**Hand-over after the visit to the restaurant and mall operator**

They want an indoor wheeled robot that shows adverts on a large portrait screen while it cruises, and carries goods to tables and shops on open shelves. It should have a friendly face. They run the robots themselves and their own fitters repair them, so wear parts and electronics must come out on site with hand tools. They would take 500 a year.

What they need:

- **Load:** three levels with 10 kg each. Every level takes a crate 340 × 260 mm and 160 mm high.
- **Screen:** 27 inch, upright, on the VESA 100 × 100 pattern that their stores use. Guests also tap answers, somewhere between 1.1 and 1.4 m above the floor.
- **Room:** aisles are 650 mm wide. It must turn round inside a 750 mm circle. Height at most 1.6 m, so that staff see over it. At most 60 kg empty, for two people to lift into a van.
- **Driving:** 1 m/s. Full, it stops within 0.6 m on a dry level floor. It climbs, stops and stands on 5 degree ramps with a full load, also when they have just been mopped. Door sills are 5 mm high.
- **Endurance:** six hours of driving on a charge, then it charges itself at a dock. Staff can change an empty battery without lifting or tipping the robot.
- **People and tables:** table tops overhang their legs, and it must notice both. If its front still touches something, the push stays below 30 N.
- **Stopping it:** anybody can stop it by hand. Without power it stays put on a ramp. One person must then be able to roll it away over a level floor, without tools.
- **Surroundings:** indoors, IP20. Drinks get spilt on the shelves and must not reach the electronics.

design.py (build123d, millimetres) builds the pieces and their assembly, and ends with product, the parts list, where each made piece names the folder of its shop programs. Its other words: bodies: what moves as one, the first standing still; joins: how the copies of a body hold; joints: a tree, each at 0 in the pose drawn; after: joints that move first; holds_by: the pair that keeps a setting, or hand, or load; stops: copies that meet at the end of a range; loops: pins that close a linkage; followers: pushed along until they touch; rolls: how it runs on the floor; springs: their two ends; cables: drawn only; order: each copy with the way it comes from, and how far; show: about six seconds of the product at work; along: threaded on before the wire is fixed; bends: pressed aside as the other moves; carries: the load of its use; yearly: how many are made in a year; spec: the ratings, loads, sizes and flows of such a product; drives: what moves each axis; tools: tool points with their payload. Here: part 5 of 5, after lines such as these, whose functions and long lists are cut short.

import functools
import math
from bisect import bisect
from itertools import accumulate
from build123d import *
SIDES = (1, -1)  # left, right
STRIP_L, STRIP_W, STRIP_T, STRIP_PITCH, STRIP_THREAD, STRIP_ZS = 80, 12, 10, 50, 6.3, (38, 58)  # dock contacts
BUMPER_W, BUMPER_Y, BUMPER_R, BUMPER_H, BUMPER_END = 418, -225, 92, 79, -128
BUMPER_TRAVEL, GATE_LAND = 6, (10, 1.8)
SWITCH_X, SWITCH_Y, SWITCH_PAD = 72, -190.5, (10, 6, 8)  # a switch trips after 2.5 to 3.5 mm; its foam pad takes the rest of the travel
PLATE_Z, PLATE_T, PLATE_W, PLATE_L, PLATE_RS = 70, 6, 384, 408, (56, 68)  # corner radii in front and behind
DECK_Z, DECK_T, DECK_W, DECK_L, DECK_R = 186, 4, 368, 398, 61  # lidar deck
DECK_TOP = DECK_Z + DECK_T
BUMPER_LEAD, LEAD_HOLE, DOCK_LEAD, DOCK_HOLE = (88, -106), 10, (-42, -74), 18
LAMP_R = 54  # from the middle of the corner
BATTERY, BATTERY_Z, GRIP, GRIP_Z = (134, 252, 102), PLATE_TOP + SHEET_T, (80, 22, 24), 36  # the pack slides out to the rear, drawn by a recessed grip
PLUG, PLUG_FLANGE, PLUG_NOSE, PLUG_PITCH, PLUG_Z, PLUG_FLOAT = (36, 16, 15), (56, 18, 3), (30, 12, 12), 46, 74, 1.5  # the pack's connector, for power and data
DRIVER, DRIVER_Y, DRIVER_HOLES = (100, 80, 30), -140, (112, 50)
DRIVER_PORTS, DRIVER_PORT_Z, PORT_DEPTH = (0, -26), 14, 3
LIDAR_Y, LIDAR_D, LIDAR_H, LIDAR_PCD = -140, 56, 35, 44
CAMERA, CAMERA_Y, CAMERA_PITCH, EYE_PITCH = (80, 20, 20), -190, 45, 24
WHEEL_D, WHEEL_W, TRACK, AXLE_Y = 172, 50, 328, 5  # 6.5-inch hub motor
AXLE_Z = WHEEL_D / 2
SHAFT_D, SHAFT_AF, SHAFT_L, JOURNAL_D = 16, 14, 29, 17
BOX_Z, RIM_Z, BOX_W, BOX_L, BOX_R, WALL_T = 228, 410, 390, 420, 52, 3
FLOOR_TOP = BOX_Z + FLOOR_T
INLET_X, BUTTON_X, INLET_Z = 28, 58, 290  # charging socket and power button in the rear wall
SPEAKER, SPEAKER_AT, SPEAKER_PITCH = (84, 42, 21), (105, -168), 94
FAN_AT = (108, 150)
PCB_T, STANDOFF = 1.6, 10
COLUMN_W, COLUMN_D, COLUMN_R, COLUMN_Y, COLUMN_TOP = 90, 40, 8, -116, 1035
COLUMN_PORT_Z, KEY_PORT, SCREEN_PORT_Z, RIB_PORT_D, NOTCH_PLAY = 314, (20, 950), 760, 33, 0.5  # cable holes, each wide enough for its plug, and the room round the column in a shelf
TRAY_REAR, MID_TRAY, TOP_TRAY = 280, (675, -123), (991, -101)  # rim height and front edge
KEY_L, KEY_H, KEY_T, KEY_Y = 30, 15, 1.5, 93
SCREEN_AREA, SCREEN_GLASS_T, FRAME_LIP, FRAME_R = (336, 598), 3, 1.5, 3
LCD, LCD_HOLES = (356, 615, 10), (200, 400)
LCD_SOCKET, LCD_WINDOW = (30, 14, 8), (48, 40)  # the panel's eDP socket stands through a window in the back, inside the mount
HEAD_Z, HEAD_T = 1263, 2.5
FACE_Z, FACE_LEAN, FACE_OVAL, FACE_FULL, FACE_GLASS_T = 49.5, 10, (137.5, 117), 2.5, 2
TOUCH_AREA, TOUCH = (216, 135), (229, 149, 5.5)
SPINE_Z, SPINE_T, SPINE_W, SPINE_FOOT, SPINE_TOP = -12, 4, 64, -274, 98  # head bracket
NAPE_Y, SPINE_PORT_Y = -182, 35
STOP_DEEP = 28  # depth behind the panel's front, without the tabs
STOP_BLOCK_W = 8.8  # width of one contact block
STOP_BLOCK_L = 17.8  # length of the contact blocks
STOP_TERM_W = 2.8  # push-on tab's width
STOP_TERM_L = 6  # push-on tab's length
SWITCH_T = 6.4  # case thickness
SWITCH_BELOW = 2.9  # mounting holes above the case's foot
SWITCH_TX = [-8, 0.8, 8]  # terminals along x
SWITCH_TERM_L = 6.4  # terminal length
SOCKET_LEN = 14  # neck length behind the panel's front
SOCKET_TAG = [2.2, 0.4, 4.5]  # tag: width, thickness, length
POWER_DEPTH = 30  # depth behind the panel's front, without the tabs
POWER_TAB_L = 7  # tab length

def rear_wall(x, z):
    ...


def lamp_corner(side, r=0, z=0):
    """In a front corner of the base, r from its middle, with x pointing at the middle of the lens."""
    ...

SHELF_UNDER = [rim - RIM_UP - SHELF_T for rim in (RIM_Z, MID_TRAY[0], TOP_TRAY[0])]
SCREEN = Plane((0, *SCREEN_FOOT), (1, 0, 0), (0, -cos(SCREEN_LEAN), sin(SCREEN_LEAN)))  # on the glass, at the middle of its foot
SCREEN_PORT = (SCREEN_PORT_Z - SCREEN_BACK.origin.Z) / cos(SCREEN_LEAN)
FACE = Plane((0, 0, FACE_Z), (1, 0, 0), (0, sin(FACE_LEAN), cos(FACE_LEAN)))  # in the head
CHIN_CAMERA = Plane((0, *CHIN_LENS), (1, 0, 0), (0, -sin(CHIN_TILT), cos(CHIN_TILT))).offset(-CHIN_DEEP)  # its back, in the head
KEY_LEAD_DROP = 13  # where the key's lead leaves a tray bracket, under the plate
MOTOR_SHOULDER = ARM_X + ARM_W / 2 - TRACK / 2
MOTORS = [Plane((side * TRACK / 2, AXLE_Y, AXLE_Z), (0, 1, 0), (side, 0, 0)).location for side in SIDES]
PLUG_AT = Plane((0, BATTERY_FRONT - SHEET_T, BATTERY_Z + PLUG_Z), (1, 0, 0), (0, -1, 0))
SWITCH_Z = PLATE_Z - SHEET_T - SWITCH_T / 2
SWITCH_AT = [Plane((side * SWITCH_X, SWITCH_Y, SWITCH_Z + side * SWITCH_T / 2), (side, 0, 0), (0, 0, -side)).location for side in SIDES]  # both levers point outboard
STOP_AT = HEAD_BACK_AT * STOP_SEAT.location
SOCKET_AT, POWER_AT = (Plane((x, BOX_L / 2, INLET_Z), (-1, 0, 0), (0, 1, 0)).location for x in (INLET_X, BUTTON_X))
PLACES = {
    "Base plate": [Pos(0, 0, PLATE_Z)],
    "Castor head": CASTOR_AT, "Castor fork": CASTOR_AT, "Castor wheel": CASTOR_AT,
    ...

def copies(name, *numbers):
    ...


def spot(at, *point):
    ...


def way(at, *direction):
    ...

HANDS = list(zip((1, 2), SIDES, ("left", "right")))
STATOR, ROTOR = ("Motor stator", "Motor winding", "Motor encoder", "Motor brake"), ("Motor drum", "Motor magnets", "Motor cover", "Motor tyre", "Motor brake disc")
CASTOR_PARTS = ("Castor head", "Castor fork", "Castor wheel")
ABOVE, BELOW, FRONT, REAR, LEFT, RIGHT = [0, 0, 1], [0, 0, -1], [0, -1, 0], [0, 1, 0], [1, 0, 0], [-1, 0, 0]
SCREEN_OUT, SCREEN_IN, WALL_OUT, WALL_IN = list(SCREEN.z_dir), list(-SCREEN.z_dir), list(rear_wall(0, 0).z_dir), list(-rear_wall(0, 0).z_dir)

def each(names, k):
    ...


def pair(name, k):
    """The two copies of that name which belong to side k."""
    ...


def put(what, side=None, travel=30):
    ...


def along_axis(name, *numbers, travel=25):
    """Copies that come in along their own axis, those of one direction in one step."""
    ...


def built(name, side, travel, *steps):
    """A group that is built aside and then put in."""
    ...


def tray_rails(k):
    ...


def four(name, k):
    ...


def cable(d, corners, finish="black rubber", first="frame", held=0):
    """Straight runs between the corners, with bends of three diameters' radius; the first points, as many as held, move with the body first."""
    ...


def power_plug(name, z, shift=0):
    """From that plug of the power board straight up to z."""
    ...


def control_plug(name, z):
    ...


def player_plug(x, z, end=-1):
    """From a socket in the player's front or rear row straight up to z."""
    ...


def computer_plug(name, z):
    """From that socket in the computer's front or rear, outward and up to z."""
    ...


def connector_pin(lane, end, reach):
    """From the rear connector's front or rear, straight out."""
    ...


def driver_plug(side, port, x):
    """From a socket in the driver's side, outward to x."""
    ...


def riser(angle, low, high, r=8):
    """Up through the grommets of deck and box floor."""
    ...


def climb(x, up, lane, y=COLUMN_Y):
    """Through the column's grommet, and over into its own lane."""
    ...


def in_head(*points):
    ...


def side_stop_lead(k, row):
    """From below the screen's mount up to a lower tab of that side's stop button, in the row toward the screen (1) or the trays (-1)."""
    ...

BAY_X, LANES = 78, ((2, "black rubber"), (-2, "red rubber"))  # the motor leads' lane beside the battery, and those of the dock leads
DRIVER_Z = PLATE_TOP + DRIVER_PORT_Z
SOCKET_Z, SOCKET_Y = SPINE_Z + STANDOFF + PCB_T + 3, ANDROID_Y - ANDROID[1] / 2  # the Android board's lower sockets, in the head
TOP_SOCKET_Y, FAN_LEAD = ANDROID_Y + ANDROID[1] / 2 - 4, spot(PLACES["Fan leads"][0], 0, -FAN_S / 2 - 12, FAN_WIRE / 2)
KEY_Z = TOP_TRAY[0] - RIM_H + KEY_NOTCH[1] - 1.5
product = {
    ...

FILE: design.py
    # Rails
    #   25.9 V, 20 A (30 A peak): battery, its connector, 30 A blade fuse on the power board; charged at 5 A from dock strips or socket, each behind a diode.
    #   25.9 V drive, 20 A (30 A peak): from the stop relay on the power board to the motor driver, whose capacitors are first charged through 22 ohm.
    #   25.9 V brakes, 0.5 A: from the drive rail through the brake relay. To push the robot without power, the wheel lifts take the braked wheels off the floor.
    #   12 V, twice 5 A: step-down converters on the power board, fed through the power button. One feeds the two computers (2.5 A), one screen, lamps and
    #     controller (3 A); both go by the trunk to the control board, which fuses each load.
    #   3.3 V, 0.2 A: regulator on the control board, for its controller, CAN transceiver and inertial sensor. The computers' USB ports feed lidar and cameras.
    # Run time: the electronics take 71 W ahead of the converters, the open brakes 12 W, rolling and the driver 22 W, in all 105 W.
    #   Of the pack's 777 Wh a tenth is kept to reach the dock, and the rest gives 6.7 h of driving.
    # Loads and inputs
    #   Hub motors with their encoders: motor driver, one lead each through the hollow axle; the brakes' cores branch off at its plugs to the power board.
    #   Motor driver and battery gauge: CAN from the control board. Dock, socket and drive rail: read by the control board through the stop lead.
    #   Stop buttons, all three in series: through the column to the control board. One contact of each feeds the coils of both relays, the other the driver's enable input, so that the drives
    #     go dead and the brakes close at once without the controller. That reads the contact, and holds the relays off while a charger is plugged in.
    #   Bumper switches, tray key: control board inputs. Lamps and fan: MOSFETs on the control board, which also carries the inertial sensor.
    #   Lidar, base camera, chin camera: navigation computer. Control board: serial link to that computer.
    #   Advertising screen and loudspeakers: advert player, with Ethernet and sound from the navigation computer.
    #   Touch display and antennas: Android board, with 12 V and Ethernet through the column.
    # The motor and dock leads are tied to the base plate and the harness to the head bracket. Ties, plugs and ring terminals are left out
    "cables": [
        *(cable(4, [spot(at, 0, 0, 0), *power_plug("battery", BATTERY_Z + PLUG_Z, at.position.X)[::-1]], finish) for at, finish in zip(PLACES["Battery contact"], ("black rubber", "red rubber"))),
        cable(3, [*(spot(PLUG_AT.location, 12, 0, PLUG[2] + out) for out in (0, 12)), (40, -80, 163), *riser(68, 163, 254), *control_plug("battery", 254)[::-1]]),
        cable(6, [*power_plug("drive", 152), (-100, DRIVER_Y + DRIVER_PORTS[1], 152), *driver_plug(-1, 1, 76)[::-1]], "red rubber"),
        *(cable(7, [spot(MOTORS[k - 1], 0, 0, MOTOR_SHOULDER - SHAFT_L), (side * (BAY_X - 3.5), AXLE_Y, AXLE_Z), (side * (BAY_X - 3), -50, 110),
                    (side * BAY_X, -95, DRIVER_Z), *driver_plug(side, 0, BAY_X)[::-1]], first=f"{hand} arm", held=2) for k, side, hand in HANDS),
        *(cable(2.5, [*driver_plug(side, 0, 56), (side * 56, DRIVER_Y, 116), (side * 84, DRIVER_Y, 116), (side * 84, DRIVER_Y, z), *power_plug("brakes", z)[::-1]]) for side, z in zip(SIDES, (163, 144))),
        *(cable(3, [*(spot(rear_wall(0, z).location, 0, 0, -STANDOFF - 1.65 - out) for out in (0, 7)), *connector_pin(lane, 1, 7)[::-1]], finish) for z, (lane, finish) in zip(STRIP_ZS, LANES)),
        *(cable(3, [*connector_pin(lane, -1, 60), (DOCK_LEAD[0] + lane, DOCK_LEAD[1], PLATE_Z - 13), (DOCK_LEAD[0] + lane, DOCK_LEAD[1], 150), *power_plug("dock", 150, lane)[::-1]], finish) for lane, finish in LANES),
        cable(4, [*(spot(SOCKET_AT, 0, 0, -SOCKET_LEN - SOCKET_TAG[2] - out) for out in (0, 40)), (52, 100, 296), (52, -20, 296), *riser(128, 176, 296)[::-1], (60, -80, 176), *power_plug("inlet", 176)[::-1]]),
        cable(3, [*(spot(POWER_AT, 0, 0, -POWER_DEPTH - POWER_TAB_L - out) for out in (0, 173)), *riser(97, 180, INLET_Z)[::-1], (64, -72, 180), *power_plug("button", 180)[::-1]]),
        cable(8, [*power_plug("trunk", 152), *riser(0, 156, 272, 0), *control_plug("trunk", 272)[::-1]], "red rubber"),
        cable(4, [*power_plug("stop", 169), *riser(187, 169, 280), *control_plug("stop", 280)[::-1]], "yellow rubber"),
        cable(4, [*driver_plug(1, 1, 80), (80, DRIVER_Y + DRIVER_PORTS[1], 152), *riser(35, 152, 262), *control_plug("can", 262)[::-1]]),
        *(cable(2.5, [spot(SWITCH_AT[k - 1], SWITCH_TX[0], -SWITCH_BELOW - SWITCH_TERM_L, SWITCH_T / 2), (side * (SWITCH_X + SWITCH_TX[0]), -125, SWITCH_Z - 6), (side * BUMPER_LEAD[0], BUMPER_LEAD[1], SWITCH_Z - 6),
                      (side * BUMPER_LEAD[0], BUMPER_LEAD[1], 180), *riser(angle, 180, z), *control_plug(f"bumper_{hand}", z)[::-1]]) for (k, side, hand), angle, z in zip(HANDS, (0, 158), (266, 285))),
        *(cable(2.5, [spot(lamp_corner(side), LAMP_R - 3.5, 0, DECK_TOP + 4.5), spot(lamp_corner(side), 0, 0, DECK_TOP + 4.5), (side * 100, -95, DECK_TOP + 4.5), *riser(angle, DECK_TOP + 4.5, z),
                      *control_plug(f"lamp_{hand}", z)[::-1]]) for (k, side, hand), angle, z in zip(HANDS, (330, 217), (258, 289))),
        cable(4, [(0, LIDAR_Y, DECK_TOP), (0, LIDAR_Y, 173), *riser(247, 173, 294), *computer_plug("lidar", 294)[::-1]]),
        cable(4, [(30, CAMERA_Y + CAMERA[1] / 2, DECK_Z - CAMERA[2] / 2), (30, CAMERA_Y + 30, DECK_Z - CAMERA[2] / 2), *riser(290, DECK_Z - CAMERA[2] / 2, 299), *computer_plug("camera", 299)[::-1]]),
        cable(4, [*control_plug("link", 286), *computer_plug("link", 286)[::-1]]),
        cable(4, [*control_plug("computer", 304), *computer_plug("supply", 304)[::-1]], "red rubber"),
        cable(4, [*control_plug("player", 276), *player_plug(32, 276)[::-1]], "red rubber"),
        cable(4, [*computer_plug("player", 290), *player_plug(-16, 290, 1)[::-1]], "blue rubber"),
        cable(3, [*computer_plug("sound", 280), *player_plug(-32, 280, 1)[::-1]]),
        cable(2.5, [*control_plug("fan", 262), (FAN_AT[0], FAN_LEAD[1] - 30, 262), (FAN_AT[0], FAN_LEAD[1] - 12, FAN_LEAD[2]), FAN_LEAD], "red rubber"),
        *(cable(3, [*player_plug(side * 16, 330), (side * SPEAKER_AT[0], 0, 330), (side * SPEAKER_AT[0], SPEAKER_AT[1], 330), (side * SPEAKER_AT[0], SPEAKER_AT[1], FLOOR_TOP + SPEAKER[2])]) for side in SIDES),
        cable(7, [*player_plug(0, COLUMN_PORT_Z), (0, COLUMN_Y, COLUMN_PORT_Z), (0, COLUMN_Y, SCREEN_PORT_Z), spot(SCREEN.location, 0, SCREEN_PORT, 4 - SCREEN_GLASS_T - LCD[2] - LCD_SOCKET[2])]),
        cable(4, [*control_plug("head", COLUMN_PORT_Z), *climb(8, 0, 16, COLUMN_Y - SOCKET_Z), *in_head((16, SPINE_TOP - 330, SOCKET_Z), (12, -205, SOCKET_Z), (16, -150, SOCKET_Z), (16, SOCKET_Y, SOCKET_Z))], "red rubber"),

        cable(4, [*computer_plug("network", COLUMN_PORT_Z), *climb(-8, 0, -16, COLUMN_Y - SOCKET_Z), *in_head((-16, SPINE_TOP - 330, SOCKET_Z), (-12, -205, SOCKET_Z), (-16, -150, SOCKET_Z), (-16, SOCKET_Y, SOCKET_Z))], "blue rubber"),
        cable(4, [*computer_plug("chin", COLUMN_PORT_Z + 7), *climb(-4, 7, -6, COLUMN_Y + 8), *in_head((-6, -109, -8), *(spot(CHIN_CAMERA.location, -6, 0, z) for z in (-22, 0)))]),
        cable(3, [*control_plug("button", COLUMN_PORT_Z + 7), *climb(4, 7, 6, COLUMN_Y + 8), *in_head((6, -170, -8), (6, -140, 6), (20, -112, 9), (22, -96, 14), (22, -10, 14), (4, SPINE_PORT_Y, 14), (4, SPINE_PORT_Y, -20)),
                  *(spot(STOP_AT, -STOP_BLOCK_W / 2, 0.8 * STOP_TERM_W - STOP_BLOCK_L / 2, -STOP_DEEP - STOP_TERM_L - out) for out in (16, 0))], "yellow rubber"),
        cable(3, [*control_plug("side_stops", COLUMN_PORT_Z - 10), *climb(0, -10, -8, COLUMN_Y - 8), (-8, COLUMN_Y - 8, SCREEN_PORT_Z), (-8, COLUMN_Y - 30, SCREEN_PORT_Z),
                  (-8, COLUMN_Y - 30, 666), *side_stop_lead(2, -1)], "yellow rubber"),
        cable(3, [*side_stop_lead(2, 1)[::-1], *side_stop_lead(1, 1)], "yellow rubber"),
        cable(2, [*control_plug("key", COLUMN_PORT_Z - 7), *climb(6, -7, KEY_PORT[0] + 6, COLUMN_Y - 8), (KEY_PORT[0] + 6, COLUMN_Y - 8, KEY_PORT[1] - 80), (KEY_PORT[0], COLUMN_Y + 6, KEY_PORT[1] - 30),
                  (KEY_PORT[0], COLUMN_Y + 6, KEY_PORT[1]), (KEY_PORT[0], KEY_Y - 40, KEY_PORT[1]), (KEY_PORT[0], KEY_Y, SHELF_UNDER[2] - KEY_LEAD_DROP),
                  (-100, KEY_Y, SHELF_UNDER[2] - KEY_LEAD_DROP), (-150, KEY_Y, KEY_Z), (-BOX_W / 2, KEY_Y, KEY_Z)]),
        cable(3, in_head((0, TOP_SOCKET_Y, SOCKET_Z + 3), spot(FACE.location, 0, TOP_SOCKET_Y - 8, -FACE_GLASS_T - TOUCH[2]))),
        *(cable(1.2, in_head((side * 32, TOP_SOCKET_Y, SOCKET_Z + 3), (side * 32, TOP_SOCKET_Y, 22), (side * (TOUCH[0] / 2 + 10), 14, 22),
                             spot(FACE.location, side * (TOUCH[0] / 2 + 10), 15, -FACE_GLASS_T - HEAD_T - 1)), "grey rubber") for side in SIDES)],
    "order": [
        put(["Base plate-1"]),
        put(copies("Lead grommet") + copies("Dock grommet"), ABOVE), put(["Rear connector-1"], BELOW), *along_axis("Skirt washer"),
        *(step for k, side, hand in HANDS for step in built(
            f"{hand} drive", [side, 0, 0], 130, put([f"Swing arm-{k}"]), *along_axis("Pivot bush", 2 * k - 1, 2 * k),
            put(each(STATOR + ROTOR, k) + pair("Motor bearing", k), BELOW), put([f"Axle cap-{k}"], BELOW), *along_axis("Cap screw", 2 * k - 1, 2 * k),
            put([f"Pivot fork-{k}"], FRONT, 30), *along_axis("Pivot screw", k, travel=60),
            *built(f"{hand} link", [-side, 0, 0], 30, put([f"Link-{k}"]), *along_axis("Link bush", 2 * k - 1, 2 * k)), *along_axis("Link screw", 2 * k - 1))),
        *along_axis("Fork screw"),
        *(step for k, side, hand in HANDS for step in built(
            f"{hand} rocker", ABOVE, 110, put([f"Rocker-{k}"]), *along_axis("Pivot bush", 2 * k + 3, 2 * k + 4), put([f"Rocker post-{k}"], REAR, 130), put([f"Rocker pin-{k}"], LEFT, 55),
            put([f"Spring seat-{k}"], ABOVE), *along_axis("Rocker seat screw", k, travel=40))),
        *along_axis("Post screw", 3, 4, 5, 6, travel=70), *along_axis("Link screw", 2, 4),
        put(copies("Bridge spacer"), ABOVE), put(copies("Castor bridge"), ABOVE), *along_axis("Castor screw", travel=40),
        *(put(each(CASTOR_PARTS, k), BELOW, 115) for k in (1, 2)), put(copies("Castor nut"), ABOVE, 40),
        *(step for k in (1, 2) for step in built(f"rear castor {k}", BELOW, 115, put(each(CASTOR_PARTS, k + 2)), put([f"Castor spacer-{k}"], ABOVE, 45))),
        *built("battery tray", ABOVE, 110, put(["Battery tray-1"]), put(copies("Battery stud"), ABOVE), put(["Battery connector-1", *copies("Battery contact")], FRONT, 40), *along_axis("Connector screw")),
        put(copies("Battery nut"), BELOW),
        put(["Motor driver-1"], ABOVE, 110), *along_axis("Driver screw"), put(copies("Long standoff"), ABOVE), put(["Power board-1"], ABOVE, 60), *along_axis("Board screw", 1, 2, 3, 4),
        put(copies("Base post"), ABOVE), *along_axis("Post screw", 1, 2, travel=70), put(copies("Wheel spring"), ABOVE, 80),
        *built("deck", ABOVE, 60, put(["Lidar deck-1"]), put(["Lidar-1", "Grommet-1", *copies("Lamp"), *copies("Standoff", 13, 14)], ABOVE),
               put(["Base camera-1", *copies("Spring seat", 3, 4), *copies("Bump post"), *copies("Lift block")], BELOW),
               *along_axis("Sensor screw"), *along_axis("Deck seat screw"), put(copies("Rubber pad"), BELOW)),
        put(copies("Gap post"), ABOVE),
        *built("shell", ABOVE, 210, put(["Base shell-1"]), put(copies("Lamp lens"), ABOVE), put(copies("Charging strip"), WALL_OUT), *along_axis("Strip screw"),
               *along_axis("Standoff", 15, 16), *along_axis("Terminal screw")),
        *along_axis("Skirt screw"),
        *(step for k, side, hand in HANDS for step in (
            *built(f"{hand} lift", REAR, 65, put([f"Lift cam-{k}"]), *along_axis("Cam pin", k), put([f"Lift lever-{k}"], REAR), *along_axis("Lever screw", 2 * k - 1, 2 * k)),
            put(each(("Detent body", "Detent ball"), k), [-side, 0, 0], 35))),
        put(["Battery-1"], REAR, 280), *built("door", REAR, 30, put(["Battery door-1"]), put(["Foam pad-1"], FRONT), put(["Lift label-1"], REAR)), *along_axis("Door screw"),
        {"put": ["Front panel-1"], "path": [[0, 0, 3], [0, -60, 0]]}, *along_axis("Front panel screw"),
        *built("bumper unit", FRONT, 140, put(["Bumper bracket-1"]),
               *(put(each(("Bumper switch", "Switch lever", "Switch terminals"), k), BELOW) for k in (1, 2)), *along_axis("Switch screw"), put(copies("Bumper spring"), FRONT),
               *built("bumper shell", FRONT, 150, put(["Bumper-1"]), *along_axis("Bumper insert"), put(["Bumper beam-1"], REAR, 100), *along_axis("Beam screw"), *along_axis("Switch pad")),
               *along_axis("Guide screw", travel=135)),
        *along_axis("Bumper bracket screw", travel=50),
        *built("box floor", ABOVE, 30, put(["Box floor-1"]), put(["Grommet-2", *copies("Box post")], ABOVE),
               *built("column", ABOVE, 30, put(["Column-1"]), *along_axis("Grommet", 3), *along_axis("Key grommet"),
                      *(step for k in (1, 2) for step in built(f"column bracket {k}", REAR, 50, put([f"Column bracket-{k}"]), *along_axis("Clinch nut", *range(4 * k - 3, 4 * k + 1), travel=80))),
                      *along_axis("Column screw", 1, 2, 3, 4, 9, 10, 11, 12)), *along_axis("Floor screw")),
        *along_axis("Post screw", *range(7, 13)), put(copies("Standoff")[:8] + copies("Standoff")[16:], ABOVE), put(["Control board-1", "Advert player-1", "Navigation computer-1", *copies("Loudspeaker")], ABOVE, 200),
        *along_axis("Board screw", *range(5, 13)), *along_axis("Unit screw", travel=60), put(["Fan frame-1", "Fan rotor-1", "Fan leads-1"], ABOVE), *along_axis("Fan screw"),
        *built("box wall", ABOVE, 820, put(["Box wall-1"]), put(copies("Wall clip"), BELOW), put(["Shelf seal-1"], ABOVE)), put(copies("Clip washer"), ABOVE), *along_axis("Clip screw", travel=190),
        put(["Socket body-1", "Socket metal-1"], REAR), put(["Power button body-1", "Power button-1"], REAR, 45), put(["Socket nut-1", "Power button nut-1"], FRONT, 45),
        {"put": ["Low shelf-1"], "path": [[0, 0, 14], [0, 430, 0]]}, *along_axis("Shelf screw"), put(four("Corner guard", 1), ABOVE), *along_axis("Guard screw", 1, 2, 3, 4),
        put(["Column seal-1"], ABOVE, 650),
        *built("spine", ABOVE, 60, put(["Head bracket-1"]), put(copies("Standoff")[8:12] + copies("Camera standoff"), FRONT), put(["Android board-1", "Camera bracket-1"], FRONT),
               *along_axis("Board screw", *range(13, 19)), *along_axis("Chin camera"), *along_axis("Camera screw")), *along_axis("Spine screw"),
        *built("face", FRONT, 90, put(["Head front-1"]), *along_axis("Head insert"), put(["Chin window-1"], REAR, 60), put(["Face glass-1", "Face panel-1"], FRONT),
               put(copies("Antenna"), REAR, 60), put(["Left ear-1", "Right ear-1"], REAR, 40)), *along_axis("Face screw"),
        *built("head back", REAR, 60, put(["Head back-1"]), put(["Stop body-1", "Stop button-1"], way(STOP_AT, 0, 0, 1)),
               *({"put": [name], "path": [way(STOP_AT, 0, 0, -10), [0, -70, 0]]} for name in ("Stop nut-1", "Stop contacts-1"))),
        *along_axis("Head screw", travel=50), *along_axis("Nape screw"),
        put(["Screen mount-1", "Screen stay-1"], FRONT), *along_axis("Mount screw", travel=70), *along_axis("Screen grommet", travel=50),
        *built("screen", SCREEN_OUT, 60, put(["Screen glass-1", "Screen panel-1"]), *(put([name], way(at, 0, -1, 0)) for kind in ("Frame side", "Frame end") for name, at in zip(copies(kind), PLACES[kind])),
               *built("screen back", SCREEN_IN, 30, put(["Screen back-1"]), *along_axis("Clinch nut", *range(9, 21))), *along_axis("Frame screw"), *along_axis("Panel screw")),
        *(step for k, side, hand in HANDS for step in built(
            f"{hand} stop", SCREEN_IN, 60, put([f"Stop bracket-{k}"]), put([f"Stop body-{k + 1}", f"Stop button-{k + 1}"], [side, 0, 0]), put([f"Stop nut-{k + 1}"], [-side, 0, 0]),
            put([f"Stop contacts-{k + 1}"], [-side, 0, 0]), put([f"Stop boot-{k}"], [-side, 0, 0], 45))),
        *along_axis("VESA screw", travel=90), put(copies("Tray bracket"), REAR, 50), *along_axis("Column screw", 5, 6, 7, 8, 13, 14, 15, 16), *along_axis("Tray grommet"),
        *(step for k, tray in ((1, "Middle tray"), (2, "Top tray")) for step in (
            {"group": tray.lower(), "steps": [put([tray + "-1"]), put(four("Tray stud", k), BELOW), put(tray_rails(k), BELOW), *([put(["Tray key-1"], RIGHT)] if k == 2 else []),
                                              put(four("Corner guard", k + 1), ABOVE), *along_axis("Guard screw", *range(4 * k + 1, 4 * k + 5))]},
            {"put": ["@" + tray.lower()], "path": [[0, 0, 11], [0, 420, 0]]}, put(four("Tray nut", k), BELOW, 80)))],
    "show": [
        {"light": True, "seconds": 0.5},
        {"move": {"roll": 450, "fan": 1440}, "seconds": 2},
        {"move": {"bumper": BUMPER_TRAVEL}, "seconds": 0.4},
        {"move": {"bumper": 0, **{f"castor swivel {k}": 180 for k in range(1, 5)}}, "seconds": 0.8},
        {"move": {"roll": 0, "fan": 2880}, "seconds": 2},
        {"move": {f"castor swivel {k}": 0 for k in range(1, 5)}, "seconds": 0.6}],
    "spec": {"size": [BUMPER_W, TRAY_REAR - BUMPER_Y, 1426], "grams": 50000,
             "volts": 25.9, "watts": 105, "ip": 20, "run_hours": 6, "mates": [["Screen back-1", "VESA 100"]]},
}
